Hand-over after the visit to our retail customer, own-label floor care.

They want a round robot vacuum cleaner with a mop tank for flats with pets, where owners won't pay for a mapping machine. Volume is 50,000 a year. Our cost ex works must stay under €45, without the adapter and remote, which they already buy.

What they ask for:
- It turns on the spot between chair legs 380 mm apart and runs under furniture with 95 mm of room.
- At most 3.2 kg dry, since people carry it between floors, often by whatever edge they catch.
- At least 350 ml of dust and 180 ml of water, both carried at once.
- 90 minutes on a charge; the label will say 26 W at most.
- At least 0.2 m/s on carpet, and over rug edges of 15 mm.
- It must not drive off a stair.
- A push of 4 N on its front must make it turn away.
- Hair wound up inside must come out without tools. The dust is emptied with one hand.

Given interfaces: their adapter delivers 19 V, 0.6 A through a 5.5 x 2.1 mm barrel plug and must recharge the robot within 8 hours. Their remote works at 38 kHz and must be heard from every side.

Indoor use, hard floors and carpet, daily. Safety to IEC 60335-2-2.

We are a plastics moulder with a hand assembly line. Our toolroom builds moulds with two slides at most, and the line has no room for adjusting or matching parts.

---

**What the flat asks of the machine**

Turning between legs 380 mm apart means that nothing stiff may lie more than 190 mm from the turning centre. So the axle goes through the middle of a round body. Furniture at 95 mm sets the height, and I aim for 85 mm over the highest point.

The robot should weigh about 2.75 kg dry, and about 3.05 kg (30 N) with water and dust. One wheel then carries at most 15 N. On carpet, with the tank off, I allow a drag of a quarter of the dry weight: 27 N / 4 = 6.7 N, or 0.11 N m at each 66 mm wheel.

**Where dust, water and battery go**

The bin takes the rear, the rollers lie between the wheels, and the battery sits ahead of them. Around the fan's box the bin has 118 cm² of floor under 39 mm of height. That is 460 ml, or about 400 ml after filters and clip shafts.

Putting the water in the same bay would be simplest, but 180 ml of it would leave 220 ml for dust. The water therefore goes outside, in a crescent round the rear wall that reaches a radius of 172 mm. It holds about 67 cm² x 30 mm = 200 ml, and clips under the bin together with the mop plate.

The fan could stand in the body. Then the sliding joint would need a second air seal. I put it inside the bin, where only the inlet needs a gasket at that joint and two sprung pins carry the power. The price is that the bin can't be rinsed under a tap.

**Picking up hair**

Two counter-rotating rollers, 137 mm long, fit between the wheel wells. The front one has rubber vanes and the rear one bristles. Both reach 18.2 mm from axes 17 mm above the floor, so they press on it by 1.2 mm. Side brushes widen the swept path to 280 mm.

A motor for each roller would be easy to lay out, but the cost aim rules it out. One size 385 motor drives both through 6.7:1, and two idlers make them turn opposite ways. At 1,200 rpm and 0.04 N m they need 5 W.

The cost aim also fixes the head to the chassis. A floating head would follow uneven floors better, but needs a flexible duct and its own suspension.

The guard hooks in behind and snaps in front. With it off, the rollers tilt out of flared square sockets, by hand. Their bearing blocks are 9 and 11 mm wide, so the rear roller doesn't enter the front place.

A screw would hold each side brush well, but hair under it would then need a screwdriver. So the brush snaps onto a split square post, whose two barbs catch 0.4 mm of its hub. It comes off with an estimated pull of 15 N. Pushing the brush on also lifts its gear. Free to rise 1.2 mm, the gear would take the barbs along, and they pass the hub only if it rises less than 0.65 mm. So two posts on the case's cover stop it after 0.2 mm, or 0.35 mm with its tilt.

**Driving the wheels**

The wheels turn at 75 rpm, which gives 0.26 m/s. A 3 W motor at 6,000 rpm has 3 / 628 = 4.8 mN m. Two 4:1 stages would ask 0.11 / 16 = 6.9 mN m of it, so I use three, 64:1. With losses that asks about 2.5 mN m.

Each gear case swings about its motor's axis and lets the wheel drop 54.5 x sin 28° = 26 mm. A spring pulls with 12 N on a 31 mm horn, which gives 12 x 31 / 54.5 = 6.8 N at the tyre. That should be less than the weight on it, so the arm rests on its upper stop and the rollers keep their height.

The wheel overhangs its bushes. Its 15 N becomes 25 N on the outer one, or 1.6 N/mm² on a 4 x 4 mm bronze bush.

Wheels and side brushes share the pinion and the first gear; the rollers' drive uses their second gear too. Acetal runs on nylon at every mesh but the one between the rollers' two idlers, which are both nylon. Each side brush needs 0.023 N m at 150 rpm, 0.36 W, from a 0.8 W motor through 40:1.

**Touching, and not falling**

The bumper covers the front half and slides 4 mm. Two sprung arms push it out, and each trips a microswitch. Pressed in, each spring gives 1.7 N at 37.5 mm from the pivot, against 49 mm at the nose: 1.3 N an arm, 2.6 N together, plus friction and switches. Lugs at its ends lie under roofs in the chassis, so the robot can be picked up there.

Four floor sensors guard edges. The front two look down 20 mm ahead of the caster's roller while it trails, which leaves 77 ms at full speed.

A turret on the bumper, in smoked plastic that passes infrared, has a hollow cone that throws the remote's light down onto one receiver. It is the highest point, at 85 mm.

**How the pieces are made**

At 50,000 a year the shells, cases and gears are moulded, mostly in ABS, with acetal and PA6 for the gears and most rubbing pieces. Pockets open along the mould's draw, so the chassis needs one slide; bin, roller frame and the side brushes' barbed gear need two, the toolroom's limit. Edges where the mould halves shut on each other lean by 3 to 5 degrees.

The vaned sleeve, the bristle core and the floor blade keep one section along their length, so they are extruded and cut. Flat pieces of foam, felt and cloth are die-cut. Wheel axles are headed and knurled. Roller shafts are sawn from 5 mm square bar, with one end turned.

Motors, blower, cells, filters, switches and connectors are bought.

**Power and leads**

Four 18650 cells give 14.4 V x 2.6 Ah = 37 Wh. The charger holds 0.5 A and 16.8 V by itself, without the controller. That is 8.4 W of the adapter's 11.4 W. A rocker in the pack's line cuts all drives.

Plugs that fit each other's sockets have like pins, and pack, rocker, jack and turret each have a plug that fits nowhere else. Leads swapped on the hand line then can't short or reverse a supply, but a test of every function must still find them. The wheel motors lie on their pivots, so their leads only twist.

**Building and opening it**

The chassis takes the roller head, side brush and wheel modules from above, then the hoods, switches and main board. Top shell and bumper follow, and their leads are plugged in through hatches before the lid goes on. The lid is screwed from below. Then come bin, bottom cover, battery, rollers, guard, brushes and mop.

The owner presses one button and pulls the bin. The battery is behind two screws, and the side brushes pull off by hand.

**Check against the brief**

- Turning between legs 380 mm apart: met; stiff parts sweep 344 mm. Bristles reach 364 mm and bend.
- Height: met, 85 mm.
- Mass: estimated at 2.75 kg, to be tested by weighing.
- Carrying by any edge: missed at the tank, else to be tested. Lugs hold the bumper and a hook holds the bin, but the tank's clips let go at an estimated pull of 20 N, less than the robot's weight. The tank needs a hand-released catch that bears the jerk of lifting a full robot; its size has to be worked out.
- Water: met, about 200 ml.
- Dust: to be tested. The bin has about 400 ml of room, but the inlet's lower edge is only 14.5 mm above its floor, and how far dust fills above that is open. Lying level, 350 ml would stand 39 mm x 350 / 400 = 34 mm deep, above the inlet's upper edge at 29.5 mm. Unless the air packs the side rooms higher, the bin must grow taller and its inlet move up with it.
- 26 W: met by a limit. The heaviest work would take up to 2.2 A from the pack, or 32 W, so the controller measures the pack's power and holds it to 24 W by slowing the blower. That leaves the blower 12 - 8 = 4 W in such work; how well it then cleans carpet is to be tested.
- 90 minutes: not shown, even with a new pack. A steady 26 W would empty it in 86 minutes; at the limit of 24 W, 37.4 Wh / 24 W = 1.56 h, or 93 minutes. A pack that has lost over 4% of its charge lasts 90 minutes only in lighter work, and cell tolerance and the loss at 1.7 A can take that much from a new one. The pack needs cells of the same size that hold more, yet still recharge within 8 hours.
- Speed: 0.26 m/s on the drag I assumed; to be tested on carpet.
- Rug edges of 15 mm: to be tested. The bumper's foot is at 20 mm and the belly's rim slopes at 42 degrees, but the caster's roller has a radius of only 10 mm and relies on its sloping cheeks. With the tank on, its upright rear wall, 3 mm off the floor, will stop it backing onto a rug. The controller therefore backs only briefly, then turns on the spot and takes the edge forward.
- Stairs: to be tested going forward. Just after reversing, the caster's roller still points ahead, and its axle is then only 2 mm behind the front sensors' line of sight, while their windows reach 6 mm back from it. The controller therefore first turns on the spot, which swings the roller aside and 5 mm behind the windows, then creeps at 5 mm / 77 ms = 65 mm/s until the caster trails again. Nothing looks down at the rear, so it reverses only over floor it has just crossed.
- 4 N push: to be tested; 2.6 N before friction. Hits about 80 degrees off the nose turn the switch lever least. The springs don't soften a full-speed hit much, so the controller slows the robot as soon as the bumper's infrared eyes see something ahead.
- Hair without tools: met at the rollers and the side brushes, missed at the wheels and caster, which come out only with the body open. The caster must snap in and pull out by hand; how it does so, and how to free the wheels, has to be worked out.
- One-handed emptying: missed. The bin is released by one button, but its lid has two thumb tabs 176 mm apart. The lid needs a rear hinge and a single catch under the thumb of the hand that holds the bin.
- Recharge: 5.2 hours at 0.5 A plus the final taper, within 8 hours; met.
- Remote from every side: to be tested.
- IEC 60335-2-2: to be tested.
- Daily use: not shown. 90 minutes a day is about 550 hours a year; the buyer has to say for how many years, and the brushed motors must be chosen and run for that life.
- No adjusting or matching: missed at the two roller gears. They must mesh on the right tooth, or the front vanes can strike the rear bristles, and nothing sets this yet. The line needs a fixture whose two square pegs hold the gears' sockets at the right angle. A tolerance sum for the press and running fits is also still to be done.
- €45: not costed; parts, moulding and hand work have to be priced before moulds are ordered. The single roller motor, fixed head, shared gears and extruded roller parts serve it.

**A robot that can still fall**

The model below doesn't yet have the tank's catch, the hinged lid, cells that hold more, or a caster and wheels that come out by hand. Its release waits for all of these, and for a test at a stair of the turn, the creep and the limit on reversing. A robot that falls from the hand or down a stair can hurt someone.

design.py (build123d, millimetres) builds the pieces and their assembly, and ends with product, the parts list, where each made piece names the folder of its shop programs. Its other words: bodies: what moves as one, the first standing still; joins: how the copies of a body hold; joints: a tree, each at 0 in the pose drawn; stops: copies that meet at the end of a range; couples: gears, screws, belts and cables; followers: pushed along until they touch; rolls: how it runs on the floor; springs: their two ends; cables: drawn only; order: each copy with the way it comes from, and how far; show: about six seconds of the product at work; along: threaded on before the wire is fixed; limbs: a latch, tab or flap that bends as part of its piece; yearly: how many are made in a year; spec: the ratings, loads, sizes and flows of such a product; drives: what moves each axis. Part 1 of 5:

FILE: design.py
"""Round robot vacuum cleaner with mop tank. x forward, y left, z up; the origin is on the floor under its middle."""
import functools
import math

from build123d import *


SIDES = (1, -1)  # left, right
DRAFT, STEEP = 1.0, 0.55  # degrees: usual, and on tall ribs and posts
SHUT = 4  # degrees, on edges where the halves of a mould shut on each other
WALL, THIN, FOAM_T = 2.5, 2.0, 3  # chassis, covers and bin; gear cases; foam pads
CORNER_R, ROOT_R = 1, 0.6  # inside corners between walls; roots of ribs and bosses

# Screws for plastics: diameter, head, pilot hole, clearance hole, boss
SCREW_D, SCREW_HEAD, PILOT, CLEAR, BOSS = 2.9, 5.5, 2.3, 3.4, 6.2
SMALL_D, SMALL_HEAD, SMALL_PILOT, SMALL_CLEAR, SMALL_BOSS = 2.2, 4.2, 1.7, 2.6, 4.6
SCREW_L, LONG_SCREW_L, SMALL_L = 9.5, 13, 6.5
TINY_D, TINY_HEAD, TINY_PILOT, TINY_BOSS, TINY_L = 1.8, 3.6, 1.4, 4.2, 10  # through a microswitch

# Body
HEIGHT = 85  # over the turret
BODY_R, FOOT_R = 150, 149.3  # at the seam, and at the foot of the wall
SEAM_Z, FOOT_Z = 71, 20
WALL_END_X = 2  # the bumper takes over from here
SCREEN_X, SCREEN_R, SCREEN_T = (-1, 35), 143.3, 1.8  # the wall steps in, and runs on behind the bumper's end
RELIEF_X = 17.5  # up to here the rim is left out beside that step
BELLY_R, BELLY_Z = 140, 11.5
FLOOR_Z, UNDER_Z = BELLY_Z + WALL, BELLY_Z - WALL
RIM_Z, FRONT_WALL_Z = 19.6, 46  # behind the bumper: where its arms pass, and elsewhere
TOWERS = [(x, s * y) for x, y in ((110, 45), (-14, 139.3), (-71, 120)) for s in SIDES]  # shell screws
TOWER_Z, TOWER_BORE, TOWER_D, TOWER_CAP = 60, 6.4, 9.6, 2.2
TUBE_D, TUBE_Z, SPIGOT_D = 9.2, TOWER_Z + 1.6, 4.8  # the top shell's tubes stand on the towers' spigots, and the lid's bosses in the tubes
PANEL_ANGLE, PANEL_R = -110, 148.9  # the flat that carries jack and rocker
JACK_Z, JACK_FACE, JACK_CUT = 59, (11, 14), (9.2, 11.2)
ROCKER_Z, ROCKER_FACE, ROCKER_CUT, ROCKER_FRAME = 35, (15, 21), (13, 19.2), (19, 26)

# Lid
LID_WALL = 3.2
DOME_R, DOME_X, DOME_Z = 2000, -25, 84.5  # radius and apex
BEVEL_Z, BEVEL = 72, 40
SCALLOP_AT, SCALLOP_R, SCALLOP_Z, SCALLOP_SLOPE = (-41, 184), 126, 80, 35
WING_SHIFT, WING_DROP = (60, 75), 3.6  # the wings have the dome's crown, moved back, outward and down
STEP_R, STEP_Z, STEP_CORNER, STEP_END, STEP_ROUND = 124, 73.2, 12.5, (3, 150), 6  # foot of the step behind the bumper
DECK_R, DECK_FRONT_R, DECK_Z, SKIRT_Z = 143, 137, SEAM_Z + 3, 54  # the top shell under the lid
LID_SCREWS = [(-122, s * 55) for s in SIDES]  # reached through the chassis' opening for the tank
DECK_HATCHES = [((27, 50), (-14, 26)), ((86, 104), (-53, 12)), ((90, 123.5), (-12, 12))]  # the leads of top shell and bumper are plugged in through these
DECK_SLITS = [((110, 140), (-2.2, 2.2)), ((129, 160), (-12, 12))]  # the bumper's leads are laid in here, behind the turret's receiver
LID_GATE = (8, 2.2)  # a tab under the step's foot takes the gate
RECESS_X, RECESS_HALF, RECESS_DEPTH, RECESS_SLOPE, RECESS_CORNER = -91, 15.8, 2.5, 18, 14
NOTCH_X, NOTCH_HALF, NOTCH_FLARE, NOTCH_CORNER, NOTCH_BOW = -96, 14.2, 15, 7, 55  # the panel's front is bowed to this radius
START_X, START_SIZE, START_Z, START_SEAT_Z = 12.3, (17, 21), 83.7, 80.6
BOARD_T, TACT_H, TACT_TRAVEL, START_PLAY = 1.6, 5, 0.25, 0.4
BUTTON_BOARD_Z, BUTTON_BOARD, BUTTON_SCREW_Y = SEAM_Z - BOARD_T, (24, 44), 17.5  # under the top shell

# Bumper
BUMPER_R, BUMPER_FOOT_R, BUMPER_FOOT_WALL = 160, 160.9, 3.6
BUMPER_ARC, BUMPER_END_R = 78, 45  # beyond this angle its ends curl in
BUMPER_END = ((15.5, 125), (7.5, 154))
CAP_IN, CAP_CREASE, CAP_MID, CAP_OUT, CAP_WALL = (125, 79.3), (141, 78), (152, 75), (162, 69.4), 2.6  # radius, height
WINDOW_Z, WINDOW_H, WINDOW_ARC, WINDOW_T = 53, 18, 74, 2.6
RUNNER_R, RUNNER_ANGLES = (128, 135), (-70, -25, 25, 70)  # ribs under the cap that slide on the top shell
STRIP_Z, STRIP_H, STRIP_T = 24.5, 8, 2
TURRET_X, TURRET_D, TURRET_Z, COLLAR_D, COLLAR_Z = 140.3, 17.5, HEIGHT, 21.5, 79.8
TURRET_CAP_T, TURRET_FOOT_Z = 1.5, COLLAR_Z - 2
CONE_R, RECEIVER_Z = 4.8, TURRET_FOOT_Z - 2  # a hollow cone in the lens throws light from all round down onto the receiver
BUMP = 4  # travel
BUFFER_Y, BUFFER_Z = (-85, 0, 85), 41  # ribs that pass a knock on to the chassis once the switch has tripped
TAB_X, TAB_Y, TAB_W, TAB_T, TAB_SWAY = 129, 46, 12, 4, 0.9  # its slots widen forward, so that it gives sideways too
LUG_X, LUG_Y, LUG_ROOM = (24, 36), 138, (15, 41, 132.3)  # its ends lie under roofs of the chassis, and bear the robot when it is picked up
SLEEVE_D, SLEEVE_L, SLEEVE_FLANGE, SLEEVE_LIP = 5, 4.4, 9, 1.5
EYE_BOARD_R, EYE_BOARD_ARC, EYE_BOARD_Z = (143, 154.4), 71, 50
EYE_SCREW_R, EYE_SCREW_ANGLES = 148.5, (-52, -16, 16, 52)
STAGE_Z, STAGE_X, STAGE_Y = 34, (117, 141), (37.5, 63)  # carries a bumper switch and spring
FEELER_AT, FEELER_NOSE_Y, FEELER_NOSE_R, FEELER_T, FEELER_BACK = (141, 20.5), 69.5, 2.5, 4, 139  # bumper arm
FEELER_Z = STAGE_Z + 0.2
BUMP_SWITCH_AT, BUMP_SPRING_Y, BUMP_SEAT_X, BUMP_SPRING_D = (130.8, 44.5), 58, 121, 4
SWITCH_PITCH, SWITCH_T, SWITCH_HINGE, SWITCH_SWING, SWITCH_PEG = 6.5, 5.8, (-5.4, 5.3), 10.5, 1.9

# Gears
FINE, COARSE, SHIFT = 0.5, 0.8, 0.3  # modules; profile shift of all pinions
PINION, WHEEL, SIDE_TEETH, IDLER_TEETH, ROLLER_TEETH = 12, 48, 30, 30, 20
FINE_W, COARSE_W, GEAR_GAP = 3.5, 5.5, 0.5
LEVEL_1 = THIN + GEAR_GAP  # heights over the motor's face
LEVEL_2 = LEVEL_1 + FINE_W + GEAR_GAP
LEVEL_3 = LEVEL_2 + FINE_W + GEAR_GAP
BOX_RIM = LEVEL_3 + COARSE_W + GEAR_GAP
BOX_H = BOX_RIM + THIN
PIN_D, PIN_PRESS, PIN_SLIP, PIN_RUN, END_PLAY = 2, 1.98, 2.04, 2.15, 0.2
PIN_FLOOR, ARM_PIN_LS, SIDE_PIN_L, ROLLER_PIN_L = 1.1, (16, 18), 18, 14  # the pins are shut in by blind holes at both ends
PIN_POST, PIN_RECESS, LEAD_IN = 4.4, 1.5, 0.4  # a pin's post reaches into the back of its gear
PIN_MOUTHS = (LEVEL_2 + FINE_W + 0.1 + END_PLAY, BOX_RIM - 0.2)  # of the seats that face the motor's plate
FINE_CD = FINE * ((PINION + WHEEL) / 2 + SHIFT)
SMALL_MOTOR_D, SMALL_MOTOR_SCREW, BIG_MOTOR_SCREW = 24.4, 8.5, 8
WHEEL_MOTOR = (SMALL_MOTOR_D, 30.8, 6.45, SMALL_MOTOR_SCREW, 3, 2)  # size 370: diameter, length, boss, screws, their thread, shaft
BRUSH_MOTOR = (SMALL_MOTOR_D, 12.3, 6, SMALL_MOTOR_SCREW, 2, 2)  # size 300
ROLLERS_MOTOR = (27.7, 37.8, 10, BIG_MOTOR_SCREW, 2.5, 2.3)  # size 385

# Wheel modules
WHEEL_R, TREAD_R, RIM_R, WHEEL_W, WHEEL_Z, LUGS, SPOKES = 33, 31.6, 28.8, 17, 20.6, 20, 6
ARM_L = 2 * FINE_CD + COARSE * ((PINION + WHEEL) / 2 + SHIFT)
ARM_Y, ARM_DROP = 91, 28
ARM_NOSE_R, ARM_TAIL_R, COLLAR_R, TRUNNION_R = 15.2, 22.7, 14.4, 5
ARM_PINS = [(-FINE_CD, 0), (-2 * FINE_CD, 0)]
ARM_SCREWS = [(11.5, 0), (-35, 17), (-35, -17)]
ARM_DOWELS, DOWEL_D, DOWEL_L = [(-1.5 * FINE_CD, s * 15) for s in SIDES], 2.3, 7.5  # they enter before the gear pins do
HORN_X, HORN_T, HORN_H, HOOK_H = 6, 4, 28, 31
AXLE_D, AXLE_L, BUSH_D, BUSH_L, BUSH_LEVELS = 4, 35, 8, 4, (1.8, BOX_H - 1.7)
AXLE_Z, AXLE_END_D = 0.5, 3.6  # the wheel's end is stepped down, so that its knurl passes the bush
KNURL_PRESS, GRIP, WHEEL_FLOOR = 0.08, 7, WHEEL_W - 1.6  # gear and wheel are pressed onto knurls
WELL_X, WELL_Y = (-25, 72), (ARM_Y - 0.5, ARM_Y + BOX_H + 0.5)  # round the gear case
ARCH_X, ARCH_Y, ARCH_R = (-35, 41), 130, 38.2  # round the wheel
HOOD_Z = WHEEL_R + ARM_TAIL_R
HOOD_SCREWS = [(-32, 98), (79, 104), (10, 137)]
SPRING_POST, WHEEL_SPRING_D = (-21, ARM_Y + 1.5), 7.5
DROP_SWITCH_AT = (40.7, 103.4)

# Side brushes
SIDE_AT, SIDE_ANGLE, SIDE_TOP = (94, 85), -80, 35
SIDE_CD = COARSE * ((PINION + SIDE_TEETH) / 2 + SHIFT)
SIDE_U = math.sqrt(SIDE_CD**2 - FINE_CD**2 / 4)
SIDE_PINS = [(SIDE_U, FINE_CD / 2), (SIDE_U, -FINE_CD / 2)]
SIDE_MOTOR_ANGLE = 198  # from the first gear: the pinion stays 1.6 clear of the second
SIDE_EARS, SIDE_CASE_R = [(-19.5, 0), (33.5, 0)], 15.4
NECK_D, NECK_Z, POST_D, POST_SQUARE, BRUSH_GEAR_W = 9.6, 11.8, 6, 4.2, 4.8
HUB_Z, HUB_T, HUB_ARM, HUB_LEDGE, HUB_DRAFT, BRUSH_R, BRUSH_TURN = 5.6, 5, 17, 2.2, 12, 55, -10
POST_SLOT, POST_TIP, POST_BITE, POST_BARB_W = 1.4, 0.4, 0.45, 2.8  # the post is split, and its barbs catch under the hub's ledge; the brush pulls off by hand
THRUST_D, THRUST_Z, FELT_D = 7.6, NECK_Z - END_PLAY, 12.4  # the hub's collar bears on the neck, inside the felt
TUFT_D, TUFT_Z, TUFT_DEPTH, TUFT_DROOP = 2, 1.8, 6, 13  # free, a tuft ends 2 mm under the floor

# Rollers
ROLLER_X, ROLLER_Z, ROLLER_L = (8, -27), 17, 137
ROLLER_R = ROLLER_Z + 1.2  # vanes and bristles press so far on a hard floor
VANES, VANE_LEAD, ROLLER_TURN, REAR_TEETH_ON = 4, 14, 17, 2  # the front roller's vanes pass between the rear one's rows
CHAMBER_Y, CHAMBER_X = (-74.5, 68.5), (-46, 27)
GEARBOX_Y = CHAMBER_Y[1] + THIN
ROLLER_Y, SQUARE, JOURNAL_D, JOURNAL_L, SHAFT_L = -69.3, 5, 4, 10, 154.5
SHOULDER_D, SHAFT_LEAD = 4.8, 30
ROLLER_HUB_D, SOCKET_MOUTH, SOCKET_DEPTH, SOCKET_FLARE = 10.4, 5.8, 5, 3
CORE_R, BEARING_WS, BEARING_TOP, BEARING_Y = 8, (9, 11), 4.5, CHAMBER_Y[0] + 0.15  # the wider bearing keeps the rear roller out of the front place
CORE_PLAY = 0.1  # a side: the brush core slides onto its shaft, and the bristle strips into their grooves
STRIP_GRIP, STRIP_LEAD, STRIP_PRESS = 10, 3, 0.08  # only the driven end of a strip's foot is tight in its groove
CLIP_GROOVE, JOURNAL_GROOVE = (3.2, 0.65), 1.1  # for a DIN 6799 clip, size 3.2
ROLLER_RIM = LEVEL_2 + COARSE_W + GEAR_GAP
IDLER_CD, IDLER_GAP = COARSE * (IDLER_TEETH + ROLLER_TEETH) / 2, COARSE * IDLER_TEETH
SECOND_ANGLE, MOTOR_ANGLE = 125, 25  # from the front idler to the second gear, and from there to the motor
ROLLER_CASE_SCREWS = [(-24, 38), (19, 54.5), (9.5, 9.5)]  # rearward, up; the first two also take the frame
FRAME_SCREWS = [(34.5, 48), (34.5, -48), (-40, -82)]
GUARD_X, GUARD_Y, GUARD_OPENING_X = (-58.5, 30), (CHAMBER_Y[0] - 8, GEARBOX_Y - 0.4), (-45.2, 26.2)
TONGUE_Y, TONGUE_W, TONGUE_L = 50, 12, 3.5  # the guard hooks in behind, and swings up into two finger latches
LATCH_Y, LATCH_W, LATCH_X, LATCH_T, LATCH_TOP = 62, 12, (30.2, 37.2), 1.8, 31
LATCH_Z, LATCH_BITE, FINGER_X = 19, 0.8, 47  # the barb lies on the roof of a pocket for the finger
GUARD_LIP_Z, BLADE_FOOT, BLADE_T, BLADE_TRAIL = 7, 6, 0.8, 4.5
GEARBOX_OPENING = ((-40.5, 21.5), (GEARBOX_Y - 1, GEARBOX_Y + 15.5))
MOUTH_Y, MOUTH_Z, GASKET_WEB = (-62, 58), (37, 52), 3.2

# Caster, drop sensors, battery, main board, bottom cover
CASTER_X, CASTER_WELL_R, CASTER_ROOF_Z, CASTER_BOSS_Z = 125, 20.4, 28, 46
CASTER_R, CASTER_W, TRAIL, FORK_R, STEM_D, FORK_HUB_Z, FORK_RIM_Z = 10, 13, 9, 19.4, 4, 21, 15.5
SKID_R, FORK_COLLAR, STEM_PLAY = 6.5, 6, 0.5  # the fork's cheeks slope down to the roller and lift it over an edge
DROP_SENSORS = [(x, s * y, s * a) for x, y, a in ((129, 29.5, 0), (61, 124.5, -27)) for s in SIDES]  # x, y, angle
DROP_BOARD, DROP_SCREW_X, DROP_Z, DROP_WINDOW = (27, 11), -2.5, 22, (11.4, 7)
DROP_WINDOW_X = 7  # on the board; the front windows lead the caster by 20 mm
DROP_BAFFLE, DROP_EYE_X = 1.3, 3.1
PACK, PACK_PLAY, PACK_X, POCKET_Z = (69, 75, 19.5), 1.4, 67, 33.1  # four 18650 cells of 18.6 x 65.3, with tabs, insulators and sleeve
DOOR_SCREWS, COVER_END_X = [(78, s * 46) for s in SIDES], -75.5
COVER_SCREWS = [(x, s * y) for x, y in ((55, 46), HOOD_SCREWS[1], (110, 26), (-42, 98)) for s in SIDES]
MAIN_BOARD, MAIN_Z, MAIN_SCREWS = (68, 120), 50, [(x, s * 32) for x in (-29, 29) for s in SIDES]
PLUG_HATCH = ((43, 91), (-36.5, -10))  # in the battery pocket's roof: two fingers reach the pack's plug
CHASSIS_GATE, FRAME_GATE = (44, -52.5), (CHAMBER_X[1] + 1, 0)  # cover and guard leave room for these two scars

# Sockets: series, ways, x and y on the board, angle
# Like plugs have like pins: motors with two leads are on XH, switches on ZH, and pack, rocker, jack and turret each have a plug that fits nowhere else
SERIES = {"ZH": (1.5, 1.5, (-2.2, 1.3), 4.5), "PH": (2, 1.95, (-2.8, 1.7), 6),
          "XH": (2.5, 2.45, (-3.4, 2.35), 7), "XA": (2.5, 2.5, (-3.2, 3.2), 7.6)}  # JST: pitch, end beyond the last pin, sides, height
EDGE_X, EDGE_Y = 29.5, 55.5
MAIN_SOCKETS = {
    "rocker": ("XA", 2, -EDGE_X, -22, 90), "jack": ("PH", 2, -EDGE_X, -12, 90),
    "rollers": ("XH", 2, -EDGE_X, 22, 90), "fan": ("XH", 2, -EDGE_X, 12, 90), "button": ("PH", 3, -EDGE_X, 0, 90),
    "left wheel": ("PH", 6, -EDGE_X, 45, 90), "right wheel": ("PH", 6, -EDGE_X, -45, 90),
    "left brush": ("XH", 2, 22, EDGE_Y, 0), "right brush": ("XH", 2, 22, -EDGE_Y, 180),
    "left drop switch": ("ZH", 2, -18, EDGE_Y, 0), "right drop switch": ("ZH", 2, -18, -EDGE_Y, 180),
    "left side cliff": ("PH", 3, -6, EDGE_Y, 0), "right side cliff": ("PH", 3, -6, -EDGE_Y, 180),
    "left front cliff": ("PH", 3, EDGE_X, 15, 270), "right front cliff": ("PH", 3, EDGE_X, -15, 270),
    "left bump switch": ("ZH", 2, EDGE_X, 24, 270), "right bump switch": ("ZH", 2, EDGE_X, -24, 270),
    "bumper": ("PH", 8, EDGE_X, 0, 270), "turret": ("ZH", 3, EDGE_X, -45, 270),
}
BATTERY_SOCKET = ("XH", 3, -5.5, -30, 180)  # under the main board
DROP_SOCKET, BUTTON_SOCKET, BUMPER_SOCKET_ANGLE = ("PH", 3, -10, 0, 90), ("PH", 3, -8, 0, 90), 9

# Bin
BIN_HALF, BIN_LIP_Z = 109, SEAM_Z - 0.4
BIN_X, BIN_Z, BIN_FLOOR, BIN_TOP, BIN_LIP_T = -50, FOOT_Z, FOOT_Z + WALL, 59.5, 1.4
BAY_HALF, BAY_END_X = BIN_HALF + 0.6, -101.5  # at the seam
BIN_LID_R = BODY_R - BIN_LIP_T - 0.45  # seal and fan cover lie on a ledge of the rear wall
SEAL_W, BIN_LID_Z = 5, BIN_TOP + FOAM_T - 1  # the lid squeezes its seal by a third
FLAP_T, FLAP_Z = 0.5, (MOUTH_Z[0] - 1.5, MOUTH_Z[1] + 5)  # glued above the mouth; the air lifts it
VENT_HALF, VENT_Z, VENT_PITCH, VENTS = 30, 43.5, 4, 4
RELEASE_X, RELEASE_D = -115.7, 29
RELEASE_GAP, CATCH_X, CATCH_Z, RELEASE_SPRING_D = 4, -93.5, 72.7, 6.4
RELEASE_ARM_W, RELEASE_ARM_T, RELEASE_PIVOT_X, HOOK_END_X = 10, 3.2, -140, -85  # the button swings on a bar at its tail
FAN_BOX_X, FAN_BOX_HALF, FAN_BOX_TOP, FAN_BOX_RIM = -76, 38, BIN_TOP - THIN, 4.4  # closed toward the mouth: the air goes round it through the dust rooms
FILTER_X, FILTER, FILTER_FRAME, FILTER_GRIP = -108.5, (42, BIN_TOP - BIN_FLOOR, 7), 3, (16, 7, 1.6)  # one in each side of the fan box
FILTER_Y, FILTER_GASKET_W = FAN_BOX_HALF + 0.7 * FOAM_T, 3.6  # on its gasket
FILTER_RIB_Y = FILTER_Y + FILTER[2] + 0.75 * FOAM_T  # through the prefilter these ribs press it there
FAN_X, FAN_R, FAN_Z, FAN_H, NOZZLE_R, NOZZLE_HALF, BOOT_T = -112, 29.5, 40, 18.5, 144.4, 29, 4
FAN_SCREWS = [(-86.5, s * 23.5) for s in SIDES]
FAN_POST_Z = FAN_Z - 0.7 * FOAM_T  # sleeves keep the screws from crushing the foam further
FAN_COVER_SCREWS = [(x, s * 34.6) for x in (-80, -133) for s in SIDES]
TANK_PEG_D = 3.6  # these screws' bosses are cored from below, and take the tank's pegs there
PANEL_SCREWS = [(-137, s * 15) for s in SIDES]
FAN_COVER_Z = BIN_LID_Z + THIN
EAR_X, EAR_Y = (-141.5, -137.5), 41  # the lid's horns go under these ears of the release panel
RELEASE_Z = FAN_COVER_Z + RELEASE_GAP
RELEASE_PIVOT = (RELEASE_PIVOT_X, 0, RELEASE_Z + RELEASE_ARM_T / 2)
RELEASE_SWING = round(math.degrees(RELEASE_GAP / (HOOK_END_X - RELEASE_PIVOT_X)), 2)
PIVOT_SEATS = [(s * (RELEASE_ARM_W / 2 + 0.25), s * (RELEASE_ARM_W / 2 + 3.2)) for s in SIDES]
CONTACT_X, CONTACT_Y, CONTACT_Z, CONTACT_SLOT = -92, 24, 67.2, 9.65  # the face where the fan's contacts meet
CONTACT_PITCH, CONTACT_PAD, CONTACT_PRESS = 5, 4.2, 1  # pads wider than all of the bin's play; its latch keeps the pins pressed in
FAN_LEADS = [(CONTACT_X - 14, y) for y in (CONTACT_Y - CONTACT_PITCH / 2, CONTACT_Y + CONTACT_PITCH / 2)]
SNAP_Y, SNAP_Z, SNAP_X, SNAP_T, SNAP_RAMP = 88, 47, BIN_X + 1.05, 1.8, 30

# Tank
TANK_OPENING = ((-170, -75.5), (-97.5, 97.5))  # in the chassis
TANK_R, TANK_ARC, TANK_Z, TANK_SEAM_Z, TANK_TOP = (149.8, 172), 65, 3, 35.6, 38
TANK_WALL, TANK_FLOOR, TANK_ROOF = 2.1, 2.2, 1.9  # it holds 200 ml
WICK_ANGLES, WICK_D, PLUG_D, PLUG_VENT = (135, 165, 195, 225), 4, 9, 1.3  # water leaves only as air comes in by the plug's pinhole
CLIPS, CLIP_BITE, CLIP_RAMP = [(-127, 60), (-100, 88)], 0.8, 32  # the tank comes off with a pull of about 20 N at its rim or at a horn
MOP_X, MOP_NOSE, MOP_SLOPE, MOP_BEAD_Z = -78, (-63, 7.3), 23, 1.6  # a ramp ahead of the cloth's edge
CLOTH_T, TAPE_SUNK = TANK_Z + 1, 0.6  # the plate squeezes the cloth's pile by 1 mm on the floor
TAPES, TAPE = [(-86, 93), (-86, 0), (-86, -93), (-130, 0)], (12, 90, 1)  # three hold the cloth's leading edge


# ---------------------------------------------------------------- outlines and drafted features

CUT, KEEP = Mode.SUBTRACT, Mode.INTERSECT
UP = (Align.CENTER, Align.CENTER, Align.MIN)


def tan(degrees):
    return math.tan(math.radians(degrees))


def polar(radius, degrees, centre=(0, 0)):
    return centre[0] + radius * math.cos(math.radians(degrees)), centre[1] + radius * math.sin(math.radians(degrees))


def mirrored(points):
    return [(x, s * y) for x, y in points for s in SIDES]


def outline(points, radius=0):
    if sum(a[0] * b[1] - a[1] * b[0] for a, b in zip(points, points[1:] + points[:1])) < 0:
        points = points[::-1]
    with BuildSketch() as sketch:
        with BuildLine():
            Polyline(*points, close=True)
        make_face()
        if radius:
            fillet(sketch.vertices(), radius)
    return sketch.face()


def coved(points, radius):
    """An outline that is rounded at its first point."""
    face = outline(points)
    return face.fillet_2d(radius, face.vertices().sort_by_distance(points[0])[:1])


def rectangle(xs, ys, radius=0):
    (x0, x1), (y0, y1) = sorted(xs), sorted(ys)
    return outline([(x0, y0), (x1, y0), (x1, y1), (x0, y1)], radius)


def about(middle, size):
    return middle - size / 2, middle + size / 2


def grown(span, by):
    return span[0] - by, span[1] + by


def belt(circles, grow=0):
    """The outline that a belt takes round circles (centre, radius), given anticlockwise."""
    circles = [(Vector(*c), r + grow) for c, r in circles]
    ways = [math.degrees(math.atan2((b - a).Y, (b - a).X) - math.acos((p - q) / (b - a).length)) for (a, p), (b, q) in zip(circles, circles[1:] + circles[:1])]
    with BuildSketch() as sketch:
        with BuildLine():
            for k, (centre, radius) in enumerate(circles):
                after, size = circles[(k + 1) % len(circles)]
                CenterArc(centre, radius, ways[k - 1], (ways[k] - ways[k - 1]) % 360)
                Line(polar(radius, ways[k], tuple(centre)), polar(size, ways[k], tuple(after)))
        make_face()
    return sketch.face()


def prism(face, z0, z1, draft=DRAFT):
    """The outline stands at z0 and narrows toward z1: a boss from its root, a pocket from its mouth."""
    face = face if face.normal_at().Z > 0 else -face
    way = Vector(0, 0, abs(z1 - z0))
    solid = Solid.extrude_taper(face, way, draft) if draft else Solid.extrude(face, way)
    return Pos(0, 0, z0) * (solid if z1 > z0 else solid.mirror(Plane.XY))


def block(xs, ys, z0, z1, radius=0, draft=DRAFT):
    return prism(rectangle(xs, ys, radius), z0, z1, draft)


def pegs(points, z0, z1, tip, draft=STEEP):
    """Round bosses or cored holes from z0, narrowing to the diameter tip at z1."""
    high = abs(z1 - z0)
    planes = [Plane((x, y, z0), z_dir=(0, 0, z1 - z0)) for x, y in points]
    if not draft:
        return [Solid.make_cylinder(tip / 2, high, plane) for plane in planes]
    return [Solid.make_cone(tip / 2 + high * tan(draft), tip / 2, high, plane) for plane in planes]


def holes(points, z0, z1, diameter):
    return pegs(points, z0, z1, diameter, 0)


def pilots(points, z0, z1, mouth):
    """Cored holes that narrow from the diameter mouth at z0."""
    return pegs(points, z0, z1, mouth - 2 * abs(z1 - z0) * tan(STEEP))


def lead_ins(points, face_z, to_z, bore, depth=LEAD_IN):
    return pegs(points, face_z, face_z + math.copysign(depth, to_z - face_z), bore, 45)


def countersinks(points, face_z, to_z, clear=CLEAR, head=SCREW_HEAD):
    depth = math.copysign((head + 0.4 - clear) / 2, to_z - face_z)
    return holes(points, face_z, to_z, clear) + pegs(points, face_z, face_z + depth, clear, 45)


def at_height(shape, z):
    """The edges that lie level at the height z."""
    return shape.edges().filter_by(lambda edge: all(abs((edge @ t).Z - z) < 1e-3 for t in (0, 0.5, 1)))


def edge_folds(shape):
    """For each edge, the sine of the angle by which its two faces fold: positive at an outside corner, negative at an inside one."""
    sides = {}
    for face in shape.faces():
        for edge in face.edges():
            sides.setdefault(edge, []).append((face.normal_at(edge @ 0.5), edge % 0.5))
    return {edge: pair[0][0].cross(pair[-1][0]).dot(pair[0][1]) for edge, pair in sides.items()}


def outside_corners(shape):
    return ShapeList(edge for edge, fold in edge_folds(shape).items() if fold > 0.1)


def inside_corners(shape):
    return ShapeList(edge for edge, fold in edge_folds(shape).items() if fold < -0.1)


def rounded(solid, radius, open_at):
    """A room with all its corners rounded, but for those of its mouth at the height open_at."""
    return solid.solid().fillet(radius, outside_corners(solid) - at_height(solid, open_at))


def rooted(walls, z, radius=ROOT_R):
    """Walls, ribs or bosses on a patch of the floor whose top is at z, with their inside corners rounded."""
    box = Compound(walls).bounding_box()
    spans = grown((box.min.X, box.max.X), 2 * radius), grown((box.min.Y, box.max.Y), 2 * radius)
    stand = block(*spans, z - 1, z, draft=0).fuse(*(wall & block(*spans, z, box.max.Z + 1, draft=0) for wall in walls)).solid()
    return stand.fillet(radius, inside_corners(stand))


def turned(profile, start=0, end=360, centre=(0, 0)):
    """A profile of (radius, z) points, or a face of them, turned about an upright axis."""
    face = profile if isinstance(profile, Face) else outline(profile)
    return Pos(*centre) * Rot(0, 0, start) * Solid.revolve(Plane.XZ * face, end - start, Axis.Z)


def across(face, y0, y1):
    """An outline in x and z, drawn out along y."""
    return Solid.extrude(Plane.XZ.offset(-y0) * face, (0, y1 - y0, 0))


def teeth(module, count, shift=0):
    """Involute teeth of 20 degrees, one of them on +x, each thinned by 0.08 module for backlash."""
    pitch = module * count / 2
    base, tip, root = pitch * math.cos(math.radians(20)), pitch + module * (1 + shift), pitch - module * (1.25 - shift)
    involute = lambda r: math.degrees(math.tan(a := math.acos(min(base / r, 1))) - a)
    half = lambda r: math.degrees((math.pi / 2 + 2 * shift * tan(20) - 0.08) / count) + involute(pitch) - involute(r)
    start = max(base, root) if base > root + 0.1 * module else root
    radii = [start + (tip - start) * f for f in (0, 0.15, 0.4, 0.7, 1)]
    edges = []
    for k in range(count):
        middle, step = 360 * k / count, 360 / count
        for s in SIDES:
            edges.append(Edge.make_spline([Vector(polar(r, middle + s * half(r))) for r in radii]))
            if start > root:
                edges.append(Edge.make_line(polar(root, middle + s * half(root)), polar(start, middle + s * half(start))))
        edges.append(Edge.make_three_point_arc(*(polar(tip, middle + a * half(tip)) for a in (-1, 0, 1))))
        edges.append(Edge.make_three_point_arc(*(polar(root, middle + a) for a in (half(root), step / 2, step - half(root)))))
    return Face(Wire.combine(edges)[0])


def meshed(turn, at, count, other_at, other_count):
    """How far the other gear is turned so that its teeth fall into this one's gaps."""
    line = math.degrees(math.atan2(other_at[1] - at[1], other_at[0] - at[0]))
    return line + 180 + 180 / other_count - (turn - line) * count / other_count


def arm_place(side):
    """On the motor's face: x forward, z outward along the pivot."""
    return Plane((ARM_L, side * ARM_Y, WHEEL_R), (1, 0, 0), (0, side, 0)).location


def side_place(side):
    """On the motor's face over the brush: z down."""
    return Plane((SIDE_AT[0], side * SIDE_AT[1], SIDE_TOP), polar(1, side * SIDE_ANGLE), (0, 0, -1)).location


def switch_holes(at):
    """A microswitch takes a screw in its inboard hole and a peg in the other."""
    return [(at[0], y) for y in about(at[1], SWITCH_PITCH)]


def panel_place(z):
    """On the flat in the right wall: y up, z outward."""
    return Plane((*polar(PANEL_R, PANEL_ANGLE), z), polar(1, PANEL_ANGLE + 90), polar(1, PANEL_ANGLE)).location


DROP_PLACES = [Location((x, y, 0), (0, 0, angle)) for x, y, angle in DROP_SENSORS]
DROP_WINDOWS = [place * Pos(DROP_WINDOW_X, 0) for place in DROP_PLACES]
SIDE_MOTOR_AT, SIDE_MOTOR_TURN = polar(FINE_CD, SIDE_MOTOR_ANGLE, SIDE_PINS[0]), SIDE_MOTOR_ANGLE - 90
SIDE_POSTS = mirrored([polar(u, SIDE_ANGLE, SIDE_AT) for u, _ in SIDE_EARS])
(DROP_SWITCH_SCREW, DROP_SWITCH_PEG), (BUMP_SWITCH_SCREW, BUMP_SWITCH_PEG) = switch_holes(DROP_SWITCH_AT), switch_holes(BUMP_SWITCH_AT)
MAIN_POSTS = [(PACK_X + x, y) for x, y in MAIN_SCREWS]
EYE_SCREWS = [polar(EYE_SCREW_R, a) for a in EYE_SCREW_ANGLES]
BUMPER_SOCKET = ("PH", 8, *polar(EYE_SCREW_R - 1, BUMPER_SOCKET_ANGLE), BUMPER_SOCKET_ANGLE + 90)
BUTTON_SCREWS = mirrored([(START_X, BUTTON_SCREW_Y)])
WICKS = [polar(sum(TANK_R) / 2, a) for a in WICK_ANGLES]
PLUG_AT = polar(sum(TANK_R) / 2, 180)

ROLLER_BOX = Plane((0, GEARBOX_Y, 0), (-1, 0, 0), (0, 1, 0)).location  # x rearward, y up, z outward
ROLLER_GEARS = [(-x, ROLLER_Z) for x in ROLLER_X]
IDLER_Z = ROLLER_Z + math.sqrt(IDLER_CD**2 - (ROLLER_X[0] - ROLLER_X[1] - IDLER_GAP) ** 2 / 4)
IDLERS = [(-sum(ROLLER_X) / 2 - s * IDLER_GAP / 2, IDLER_Z) for s in SIDES]
ROLLER_SECOND = polar(COARSE * ((PINION + IDLER_TEETH) / 2 + SHIFT), SECOND_ANGLE, IDLERS[0])
ROLLER_MOTOR = polar(FINE_CD, MOTOR_ANGLE, ROLLER_SECOND)


# ---------------------------------------------------------------- lid


def dome(drop=0, wing=0):
    """All that lies under the lid's crown, lowered by drop; wing 1 or -1 gives the crown of the left or right wing."""
    x, y, top, reach = DOME_X - WING_SHIFT[0] * abs(wing), WING_SHIFT[1] * wing, DOME_Z - drop - WING_DROP * abs(wing), 300
    sag = reach**2 / (2 * DOME_R)
    net = [[(x + i * reach, y + j * reach, top + 2 * sag * (1 - i * i - j * j)) for j in (-1, 0, 1)] for i in (-1, 0, 1)]
    return Solid.extrude(Face.make_bezier_surface(net), (0, 0, -70))


def dome_height(x, y=0):
    return DOME_Z - ((x - DOME_X) ** 2 + y**2) / (2 * DOME_R)


def bevelled(inset=0):
    """The round blank of the lid with its bevel, or the room that lies inset inside it."""
    r, z, low = BODY_R - inset, BEVEL_Z - inset * tan(BEVEL / 2), SEAM_Z - 2 * bool(inset)
    return turned([(0, low), (r, low), (r, z), (r - 15 / tan(BEVEL), z + 15), (0, z + 15)])


def trapezoid(front, half, corner, bow=NOTCH_BOW):
    """Opens to the rear from its bowed front, as the release panel does."""
    rear = -BODY_R - 25
    wide = half + (front - rear) * tan(NOTCH_FLARE)
    sag = bow - math.sqrt(bow**2 - half**2)
    ends = [(front - sag, s * (half + sag * tan(NOTCH_FLARE))) for s in SIDES]
    with BuildSketch() as sketch:
        with BuildLine():
            Polyline(ends[0], (rear, wide), (rear, -wide), ends[1])
            ThreePointArc(ends[1], (front, 0), ends[0])
        make_face()
        fillet(sketch.vertices().group_by(Axis.X)[-1], corner)
    return sketch.face()


def step_plan(inset=0):
    """All that lies behind the step."""
    corner = (STEP_CORNER - inset, math.sqrt((STEP_R - inset) ** 2 - (STEP_CORNER - inset) ** 2))
    far = (corner[0] + 3 * (STEP_END[0] - inset - corner[0]), corner[1] + 3 * (STEP_END[1] - corner[1]))
    with BuildSketch() as plan:
        with BuildLine():
            Polyline(corner, far, (-200, far[1]), (-200, -far[1]), (far[0], -far[1]), (corner[0], -corner[1]))
            ThreePointArc((corner[0], -corner[1]), (STEP_R - inset, 0), corner)
        make_face()
        fillet(plan.vertices().group_by(Axis.X)[-1], STEP_ROUND + inset)
    return plan.face()


@functools.cache
def lid_body(inset=0):
    """The lid's outside as one solid, or what lies inset under it."""
    with BuildPart() as lid:
        add(bevelled(inset) & dome(inset))
        for s in SIDES:  # scallops
            low, high = [SCALLOP_R + (z - SCALLOP_Z + inset / math.cos(math.radians(SCALLOP_SLOPE))) / tan(SCALLOP_SLOPE) for z in (68, 88)]
            bowl = turned([(0, 68), (low, 68), (high, 88), (0, 88)], 90 * s, 90 * s + 360, (SCALLOP_AT[0], s * SCALLOP_AT[1]))
            add(bowl - dome(inset, s), mode=CUT)
        # finger recess round the release panel
        spread = 4 / tan(RECESS_SLOPE)
        dish = prism(trapezoid(RECESS_X + spread, RECESS_HALF + spread * 0.77, RECESS_CORNER + spread, NOTCH_BOW + spread), 4, -1, 90 - RECESS_SLOPE)
        lean = math.degrees((DOME_X - RELEASE_X) / DOME_R)
        dish = Pos(RECESS_X, 0, dome_height(RECESS_X) - RECESS_DEPTH - inset) * Rot(0, -lean, 0) * Pos(-RECESS_X, 0, 0) * dish
        add(dish - dome(RECESS_DEPTH + inset), mode=CUT)
        # step down to the top shell behind the bumper
        foot = STEP_Z - inset * math.sqrt(2)
        add(block((-30, 200), (-170, 170), foot, foot + 18, draft=0) - prism(step_plan(), foot, foot + 19, 45), mode=CUT)
    return lid.part


def deck_plan(grow=0):
    with BuildSketch() as plan:
        Circle(DECK_R + grow)
        add(rectangle((-200, 36 + grow), (-200, 200)), mode=KEEP)
        Circle(DECK_FRONT_R + grow)
    return plan.face()


def notch(z0, z1):
    return prism(trapezoid(NOTCH_X + 0.4, NOTCH_HALF + 0.35, NOTCH_CORNER + 0.4), z0, z1, STEEP)


def deck_room():
    """In the lid, round the top shell"""
    return prism(deck_plan(0.6), SEAM_Z - 1, DECK_Z, SHUT)


def make_lid():
    with BuildPart() as lid:
        add(lid_body())
        add(lid_body(LID_WALL), mode=CUT)
        add(prism(step_plan(1.4), SEAM_Z - 1, DOME_Z + 1, 0), mode=KEEP)
        add(deck_room(), mode=CUT)
        # inside: locating lips, bosses and the latch's catch
        lip = coved([(146.85, SEAM_Z), (147.8, SEAM_Z), (146.9, 76), (145.2, 76), (145.3, 68), (146.8, 68)], ROOT_R)
        inside = [turned(lip, a, a + 36) for a in (93, -129)]
        inside += pegs(LID_SCREWS, DOME_Z, SEAM_Z + 1.5, SMALL_BOSS)
        inside += pegs(TOWERS, DOME_Z, TUBE_Z, BOSS - 0.2)
        inside += [block(about(START_X, START_SIZE[0] + 5), about(0, START_SIZE[1] + 5), DOME_Z, START_SEAT_Z, 3)]
        inside += [block((CATCH_X - 2.1, CATCH_X), (-7, 7), DOME_Z, CATCH_Z)]
        add([feature & lid_room() for feature in inside])
        add(pilots(LID_SCREWS, SEAM_Z + 1.5, SEAM_Z + SMALL_L + 0.8, SMALL_PILOT), mode=CUT)
        add(pilots(TOWERS, TUBE_Z, DECK_Z, PILOT), mode=CUT)
        add(block((STEP_R - 4.4, STEP_R - 1.4), about(0, LID_GATE[0] + 4), DECK_Z + 0.3, DECK_Z - LID_GATE[1], draft=0) & holes([(0, 0)], SEAM_Z, DOME_Z, 2 * (STEP_R - 1.4))[0])
        add(block(about(START_X, START_SIZE[0] + 0.7), about(0, START_SIZE[1] + 0.7), DOME_Z + 1, START_SEAT_Z - 1, 2.3), mode=CUT)
        add(notch(DOME_Z, SEAM_Z - 1), mode=CUT)
    return lid.part


@functools.cache
def lid_room():
    """All that lies under the middle of the lid's wall."""
    return lid_body(LID_WALL / 2) + holes([(0, 0)], 20, SEAM_Z - 2, 2 * BODY_R - LID_WALL)[0]


def make_top_shell():
    """Closes the body under the lid, and carries the start button and the fan's spring pins"""
    lines = (-100, -66, -33, 33, 66, 100)
    well = [about(START_X, START_SIZE[0] + 4.3), about(0, START_SIZE[1] + 4.3)]
    with BuildPart() as shell:
        add([prism(deck_plan(), SEAM_Z, DECK_Z), block((DECK_FRONT_R - 5, DECK_FRONT_R), (-22, 22), SEAM_Z, DECK_Z)])  # the flat at its front takes the gate
        ribs = [block(about(0, 280), about(y, 2), DECK_Z, DOME_Z) for y in lines]
        ribs += [block(about(x, 2), about(0, 280), DECK_Z, DOME_Z) for x in (-110, -75, -45, -12, 54, 82)]
        add(ribs[0].fuse(*ribs[1:]) & lid_body(LID_WALL + 0.4) & prism(step_plan(8), DECK_Z, DOME_Z) & pegs([(0, 0)], DECK_Z, DOME_Z, 2 * DECK_R - 9)[0])
        outer, inner = DECK_FRONT_R, DECK_FRONT_R - WALL
        section = [(inner - 0.2, SEAM_Z), (inner - 2, SEAM_Z), (inner, SEAM_Z + 1), (outer, SEAM_Z), (outer - 0.2, SKIRT_Z), (inner, SKIRT_Z)]
        skirt = turned(coved(section, CORNER_R), -80, 80)  # behind the bumper
        add([skirt & block((47, 200), (s * 16.5, s * 200), SEAM_Z + 1, SKIRT_Z) for s in SIDES])
        add([block((-112, BIN_X - 4), about(s * y, 2), SEAM_Z, FAN_COVER_Z + 0.5) for y in (45, 80) for s in SIDES])  # hold the bin down
        add([block((CHAMBER_X[0], CHAMBER_X[0] + THIN), ys, SEAM_Z, 56.5, draft=STEEP) for ys in ((CHAMBER_Y[0] - THIN, CONTACT_Y - 5), (CONTACT_Y + 5, GEARBOX_Y))])  # close the bay over the roller frame
        add(pegs(TOWERS, SEAM_Z, TOWER_Z, TUBE_D) + pegs(BUTTON_SCREWS, DECK_Z, START_SEAT_Z - 1.5, SMALL_BOSS + 2))
        add(block(*(grown(span, 1.7) for span in well), DECK_Z, START_SEAT_Z - 0.4, 4.5))
        add(block(*well, START_SEAT_Z, SEAM_Z - 1, 3, STEEP), mode=CUT)
        add(block(about(CONTACT_X + 4, 2.3), about(CONTACT_Y, CONTACT_SLOT + 6), SEAM_Z, CONTACT_Z - 3, draft=STEEP))
        add(block(about(CONTACT_X + 4, 4), about(CONTACT_Y, CONTACT_SLOT), CONTACT_Z - 4, CONTACT_Z + 2.5, draft=0), mode=CUT)
        add(notch(DOME_Z, SEAM_Z - 1), mode=CUT)
        add(block((NOTCH_X - 5, CATCH_X + 11), (-8.5, 8.5), DOME_Z, SEAM_Z - 1, 1), mode=CUT)  # the latch
        add([block(*hatch, DOME_Z, SEAM_Z - 1, 1.5) for hatch in DECK_HATCHES + DECK_SLITS], mode=CUT)
        add(pegs(TOWERS, DOME_Z, TUBE_Z, BOSS + 0.3) + holes(TOWERS, TOWER_Z, TUBE_Z, SPIGOT_D + 0.25) + pilots(BUTTON_SCREWS, SEAM_Z, SEAM_Z + SMALL_L, SMALL_PILOT), mode=CUT)
        add(holes(LID_SCREWS, SEAM_Z, DECK_Z, SMALL_CLEAR) + holes(LID_SCREWS, SEAM_Z + 1.5, DECK_Z, SMALL_BOSS + 0.6), mode=CUT)
    return shell.part


def make_start_button():
    """It rests on the switch, with play under its seat."""
    stem_z, flange = BUTTON_BOARD_Z + BOARD_T + TACT_H, START_SEAT_Z - START_PLAY
    with BuildPart() as button:
        add(block(about(0, START_SIZE[0] + 3.5), about(0, START_SIZE[1] + 3.5), flange - 1.3, flange, 3))  # flange
        add(block(about(0, START_SIZE[0]), about(0, START_SIZE[1]), flange, START_Z, 2))
        fillet(button.faces().sort_by(Axis.Z)[-1].edges(), 0.6)
        add(block(about(0, START_SIZE[0] - 3.4), about(0, START_SIZE[1] - 3.4), flange - 1.3, START_Z - 1.7, 0.8), mode=CUT)
        add(pegs([(0, 0)], START_Z - 1.7, stem_z, 2.6, DRAFT))  # presses the switch
    return button.part


def panel_foot():
    """All that lies inside the leaning rear of the release panel's foot, behind the bin's lip"""
    return pegs([(0, 0)], SEAM_Z, FAN_COVER_Z, 2 * (BODY_R - 3.7), SHUT)[0]


def arm_notch():
    """In the panel's front: the hook's arm stops at its top"""
    return block((NOTCH_X - 5, NOTCH_X + 2), about(0, RELEASE_ARM_W + 1.8), FAN_COVER_Z, RELEASE_Z + RELEASE_ARM_T, draft=SHUT)


def make_release_panel():
    face = trapezoid(NOTCH_X, NOTCH_HALF, NOTCH_CORNER)
    inner = trapezoid(NOTCH_X - 1.8, NOTCH_HALF - 1.4, NOTCH_CORNER - 1.8)
    with BuildPart() as panel:
        add(prism(face, FAN_COVER_Z, DOME_Z, STEEP) & dome(RECESS_DEPTH))
        add(bevelled() + panel_foot(), mode=KEEP)
        add(block(EAR_X, about(0, 2 * EAR_Y), FAN_COVER_Z, FAN_COVER_Z + WALL, 1, 0))  # ears over the bin lid's horns
        room = prism(inner, FAN_COVER_Z, DOME_Z, STEEP) & dome(RECESS_DEPTH + THIN) & (bevelled(THIN) + holes([(0, 0)], FAN_COVER_Z, SEAM_Z - 2, 2 * (BODY_R - THIN))[0])
        keepers = [block(about(RELEASE_PIVOT_X, 2), ys, DOME_Z, RELEASE_Z + RELEASE_ARM_T + 0.2, draft=STEEP) for ys in PIVOT_SEATS]  # shut the button's bar in
        add(room.cut(*keepers, *pegs(PANEL_SCREWS, DOME_Z, FAN_COVER_Z, SMALL_BOSS)), mode=CUT)
        add(pilots(PANEL_SCREWS, FAN_COVER_Z, FAN_COVER_Z + 10, SMALL_PILOT), mode=CUT)
        add(holes([(RELEASE_X, 0)], RELEASE_Z, DOME_Z, RELEASE_D + 1.6), mode=CUT)
        add(arm_notch(), mode=CUT)
    return panel.part


def make_release_button():
    top = dome_height(RELEASE_X) - RECESS_DEPTH
    nose, rise = CATCH_X + 0.15, CATCH_Z + 2.6
    with BuildPart() as button:
        add(pegs([(RELEASE_X, 0)], RELEASE_Z, top + 2, RELEASE_D - 0.15)[0] & dome(RECESS_DEPTH))
        fillet(button.faces().sort_by(Axis.Z)[-1].edges(), 0.7)
        add(pegs([(RELEASE_X, 0)], RELEASE_Z, top - 2.3, RELEASE_D - 3.8), mode=CUT)
        # spring tube, tail with its bar, and ramped hook
        add(pegs([(RELEASE_X, 0)], top - 2.3, RELEASE_Z, RELEASE_SPRING_D + 3))
        fillet(inside_corners(button.part), CORNER_R)
        add(pegs([(RELEASE_X, 0)], RELEASE_Z, top - 2.3, RELEASE_SPRING_D + 0.4), mode=CUT)
        for xs in ((RELEASE_PIVOT_X, RELEASE_X - RELEASE_D / 2 + 1.6), (RELEASE_X + RELEASE_D / 2 - 1.6, HOOK_END_X)):
            add(block(xs, about(0, RELEASE_ARM_W), RELEASE_Z, RELEASE_Z + RELEASE_ARM_T, draft=0))
        with Locations(RELEASE_PIVOT):
            Cylinder(RELEASE_ARM_T / 2, 2 * PIVOT_SEATS[0][1], rotation=(90, 0, 0))
        ramp = across(outline([(nose - 1, RELEASE_Z), (nose + 8, RELEASE_Z), (nose + 8, RELEASE_Z + RELEASE_ARM_T + 0.2), (nose + 0.9, rise), (nose - 1, rise)]), -3, 3)
        add(block((nose - 0.05, nose + 8), (-1.6, 1.6), RELEASE_Z + 2, rise + 1, draft=STEEP) & ramp)
    return button.part

# ---------------------------------------------------------------- bumper


def bumper_ring(profile, sweep=40):
    """A profile of (radius, z) along the bumper's plan: the main arc, and two ends that curl in."""
    shift = BUMPER_R - BUMPER_END_R
    small = [(r - shift, z) for r, z in profile]
    ends = [turned(small, a, a + sweep, polar(shift, s * BUMPER_ARC)) for s, a in ((1, BUMPER_ARC), (-1, -BUMPER_ARC - sweep))]
    return turned(profile, -BUMPER_ARC, BUMPER_ARC).fuse(*ends)


def bumper_plan(radius):
    shift = BUMPER_R - BUMPER_END_R
    centres = [polar(shift, s * BUMPER_ARC) for s in SIDES]
    with BuildSketch() as plan:
        with BuildLine():
            CenterArc((0, 0), radius, -BUMPER_ARC, 2 * BUMPER_ARC)
            ends = [CenterArc(c, radius - shift, s * BUMPER_ARC, s * 60) @ 1 for c, s in zip(centres, SIDES)]
            Line(*ends)
        make_face()
    return plan.face()


def bumper_span(z0, z1):
    """All that lies ahead of the bumper's end faces."""
    (x0, y0), (x1, y1) = BUMPER_END
    far = (x1 + (x1 - x0) / 2, y1 + (y1 - y0) / 2)
    return prism(outline([(x0 + 2, 7.3 - y0), (x0 + 2, y0 - 7.3), far, (200, far[1]), (200, -far[1]), (far[0], -far[1])][::-1]), z0, z1, STEEP)


def cap_section(top, bottom):
    """The cap's section between two depths under its face."""
    with BuildSketch() as section:
        with BuildLine():
            points = {d: [(r, z - d) for r, z in (CAP_IN, CAP_CREASE, CAP_MID, CAP_OUT)] for d in (top, bottom)}
            for row in points.values():
                Line(*row[:2])
                ThreePointArc(*row[1:])
            for k in (0, 3):
                Line(points[top][k], points[bottom][k])
        make_face()
    return section.face()


def skirt_radii(z):
    """The bumper's wall at a height: it tapers on both faces, more on the matt outside."""
    return BUMPER_FOOT_R - BUMPER_FOOT_WALL + (z - FOOT_Z) * tan(STEEP), BUMPER_FOOT_R - (z - FOOT_Z) * tan(DRAFT)


def window_opening(y0, y1):
    end = BUMPER_R * math.cos(math.radians(WINDOW_ARC))
    return across(rectangle((end, 200), about(WINDOW_Z, WINDOW_H), WINDOW_H / 2 - 0.1), y0, y1)


def make_bumper():
    (a, b), (c, d) = skirt_radii(FOOT_Z), skirt_radii(78)
    with BuildPart() as bumper:
        add(bumper_ring([(a, FOOT_Z), (b, FOOT_Z), (d, 78), (c, 78)]) & Pos(-0.5, 0) * bumper_span(FOOT_Z, 80))
        add(turned(cap_section(-10, CAP_WALL), -100, 100), mode=CUT)
        add(window_opening(-170, 170), mode=CUT)
        for y in BUFFER_Y:
            face = math.sqrt((FOOT_R + 0.1) ** 2 - max(abs(y) - 1, 0) ** 2) + BUMP
            add(block((face, 170), about(y, 2), FOOT_Z, BUFFER_Z, draft=STEEP) & holes([(0, 0)], FOOT_Z, BUFFER_Z, a + b)[0])
        for s in SIDES:  # slotted tabs and lugs
            tab = block((TAB_X - 5.5, 160), about(s * TAB_Y, TAB_W), FOOT_Z, FOOT_Z + TAB_T, 3)
            add(tab & holes([(0, 0)], FOOT_Z, FOOT_Z + TAB_T, a + b)[0])
            add(block(LUG_X, (s * LUG_Y, s * 160), FOOT_Z, FOOT_Z + TAB_T, 2) & prism(bumper_plan((a + b) / 2), FOOT_Z, FOOT_Z + TAB_T, 0))
            slot = belt([((TAB_X + 0.2, s * TAB_Y), SLEEVE_D / 2 + 0.25), ((TAB_X + BUMP, s * TAB_Y), SLEEVE_D / 2 + TAB_SWAY)])
            add(prism(slot, FOOT_Z + TAB_T, FOOT_Z, STEEP), mode=CUT)
    return bumper.part


def make_bumper_cap():
    inner = skirt_radii(66)[0] - 0.15
    with BuildPart() as cap:
        add(turned(cap_section(0, CAP_WALL), -100, 100) & bumper_span(66, 82))
        fillet(cap.edges().filter_by(lambda edge: math.hypot(edge.center().X, edge.center().Y) < CAP_IN[0] + 0.1 and edge.length < 2 * CAP_WALL), STEP_ROUND - 1)
        add(prism(bumper_plan(BUMPER_R + 0.05), 66, 82, STEEP), mode=KEEP)
        add(pegs([(TURRET_X, 0)], CAP_CREASE[1] - 3, COLLAR_Z, COLLAR_D, 8)[0] & turned(cap_section(-5, 1), -20, 20))
        add(holes([(TURRET_X, 0)], 70, COLLAR_Z, TURRET_D - 3), mode=CUT)
        add(holes([(TURRET_X, 0)], TURRET_FOOT_Z, COLLAR_Z, TURRET_D + 0.2), mode=CUT)
        # locating lip, runners and posts for the sensor board
        under = turned(cap_section(1, 30), -90, 90)
        add(turned([(inner - 1.4, 66), (inner, 66), (inner + 0.08, 74), (inner - 1.55, 74)], 2 - BUMPER_ARC, BUMPER_ARC - 2) & under)
        add([post & under for post in pegs(EYE_SCREWS, 78, EYE_BOARD_Z + BOARD_T, SMALL_BOSS - 0.3)])
        add([(Rot(0, 0, a) * block(RUNNER_R, about(0, 1.5), CAP_IN[1], DECK_Z + 0.15)) & under for a in RUNNER_ANGLES])
        add(pilots(EYE_SCREWS, EYE_BOARD_Z + BOARD_T, EYE_BOARD_Z + 12, SMALL_PILOT), mode=CUT)
    return cap.part


def window_span():
    """The window's hidden ends lean, so that it is shorter at its foot."""
    low, high = about(WINDOW_Z, WINDOW_H + 4)
    return block((BUMPER_R * math.cos(math.radians(WINDOW_ARC)) - 4.5, 200), (-200, 200), high, low, draft=SHUT)


def make_window():
    low, high = about(WINDOW_Z, WINDOW_H + 4)
    a, b = skirt_radii(low)[0], skirt_radii(high)[0]
    with BuildPart() as window:
        add(turned([(a - WINDOW_T, low), (a, low), (b, high), (b - WINDOW_T, high)], -90, 90) & window_span())
    return window.part


def strip_ends(reach=1):
    """What is taken off to round them, from reach inside the bumper's face."""
    end = (rectangle((-5, 2), about(0, STRIP_H + 1)) - rectangle((-12, 0), about(0, STRIP_H + 0.02), STRIP_H / 2 - 0.5)).face()
    places = [Plane((*polar(BUMPER_FOOT_R - reach, s * BUMPER_ARC), STRIP_Z), polar(1, s * (BUMPER_ARC + 90)), polar(1, s * BUMPER_ARC)) for s in SIDES]
    return [place * Solid.extrude(end, (0, 0, reach + 4)) for place in places]


def make_bumper_strip():
    low, high = about(STRIP_Z, STRIP_H)
    a, b = skirt_radii(low)[1], skirt_radii(high)[1]
    with BuildPart() as strip:
        with BuildSketch(mode=Mode.PRIVATE) as section:
            with BuildLine():
                Polyline((a + STRIP_T / 2, low), (a, low), (b, high), (b + STRIP_T / 2, high))
                ThreePointArc((b + STRIP_T / 2, high), (a + STRIP_T, STRIP_Z), (a + STRIP_T / 2, low))
            make_face()
        add(turned(section.face(), -BUMPER_ARC, BUMPER_ARC))
        add(strip_ends(), mode=CUT)
    return strip.part


def make_turret():
    top = TURRET_Z - TURRET_CAP_T
    with BuildPart() as turret:
        add(pegs([(0, 0)], TURRET_FOOT_Z, top, TURRET_D - 0.2, DRAFT))
        add(block(about(0, 7), about(0, 12.4), TURRET_FOOT_Z, RECEIVER_Z, 1, 0))  # the receiver's seat
        add([block(about(0, 4.3), about(0, 4.3), RECEIVER_Z, TURRET_FOOT_Z + 0.1, draft=0), *pegs([(0, 0)], top, top - CONE_R + 0.3, 0.6, 45)], mode=CUT)
    return turret.part


def make_turret_cap():
    """Keeps light from above off the receiver."""
    foot = TURRET_Z - TURRET_CAP_T
    with BuildPart() as cap:
        add(holes([(0, 0)], foot, TURRET_Z, TURRET_D - 0.2))
        fillet(cap.faces().sort_by(Axis.Z)[-1].edges(), 0.5)
        add(pegs([(0, 0)], foot, foot - 0.5, 2 * CONE_R - 1.2, 45))  # centres it in the cone
    return cap.part


def feeler_nose():
    reach = skirt_radii(FEELER_Z)[0] - FEELER_NOSE_R
    return math.sqrt(reach**2 - FEELER_NOSE_Y**2), FEELER_NOSE_Y


def make_bumper_arm():
    """Alike above and below, so that it serves on both sides."""
    nose = feeler_nose()
    with BuildPart() as arm:
        with BuildSketch():
            with Locations(FEELER_AT):
                Circle(SLEEVE_FLANGE / 2 + 0.3)
            add(outline([(FEELER_BACK, FEELER_AT[1]), (FEELER_BACK + 4, FEELER_AT[1]), (FEELER_BACK + 3, BUMP_SPRING_Y), (nose[0] + 1.5, nose[1]), (nose[0] - 1.5, nose[1]), (FEELER_BACK, BUMP_SPRING_Y + 3)]))
            with Locations(nose):
                Circle(FEELER_NOSE_R)
            with Locations(FEELER_AT):
                Circle(SLEEVE_D / 2 + 0.15, mode=CUT)
        extrude(amount=FEELER_T / 2, both=True)
        with Locations(Plane((FEELER_BACK, BUMP_SPRING_Y, 0), z_dir=(-1, 0, 0))):
            Cone(1.5, 1.1, 3, align=UP)  # spigot for the spring
    return arm.part


def make_sleeve():
    with BuildPart() as sleeve:
        Cylinder(SLEEVE_FLANGE / 2, SLEEVE_LIP, align=UP)
        Cylinder(SLEEVE_D / 2, SLEEVE_LIP + SLEEVE_L, align=UP)
        chamfer(sleeve.faces().sort_by(Axis.Z)[-1].edges(), 0.15)
        add(holes([(0, 0)], 0, SLEEVE_LIP + SLEEVE_L, SCREW_D + 0.2), mode=CUT)
    return sleeve.part
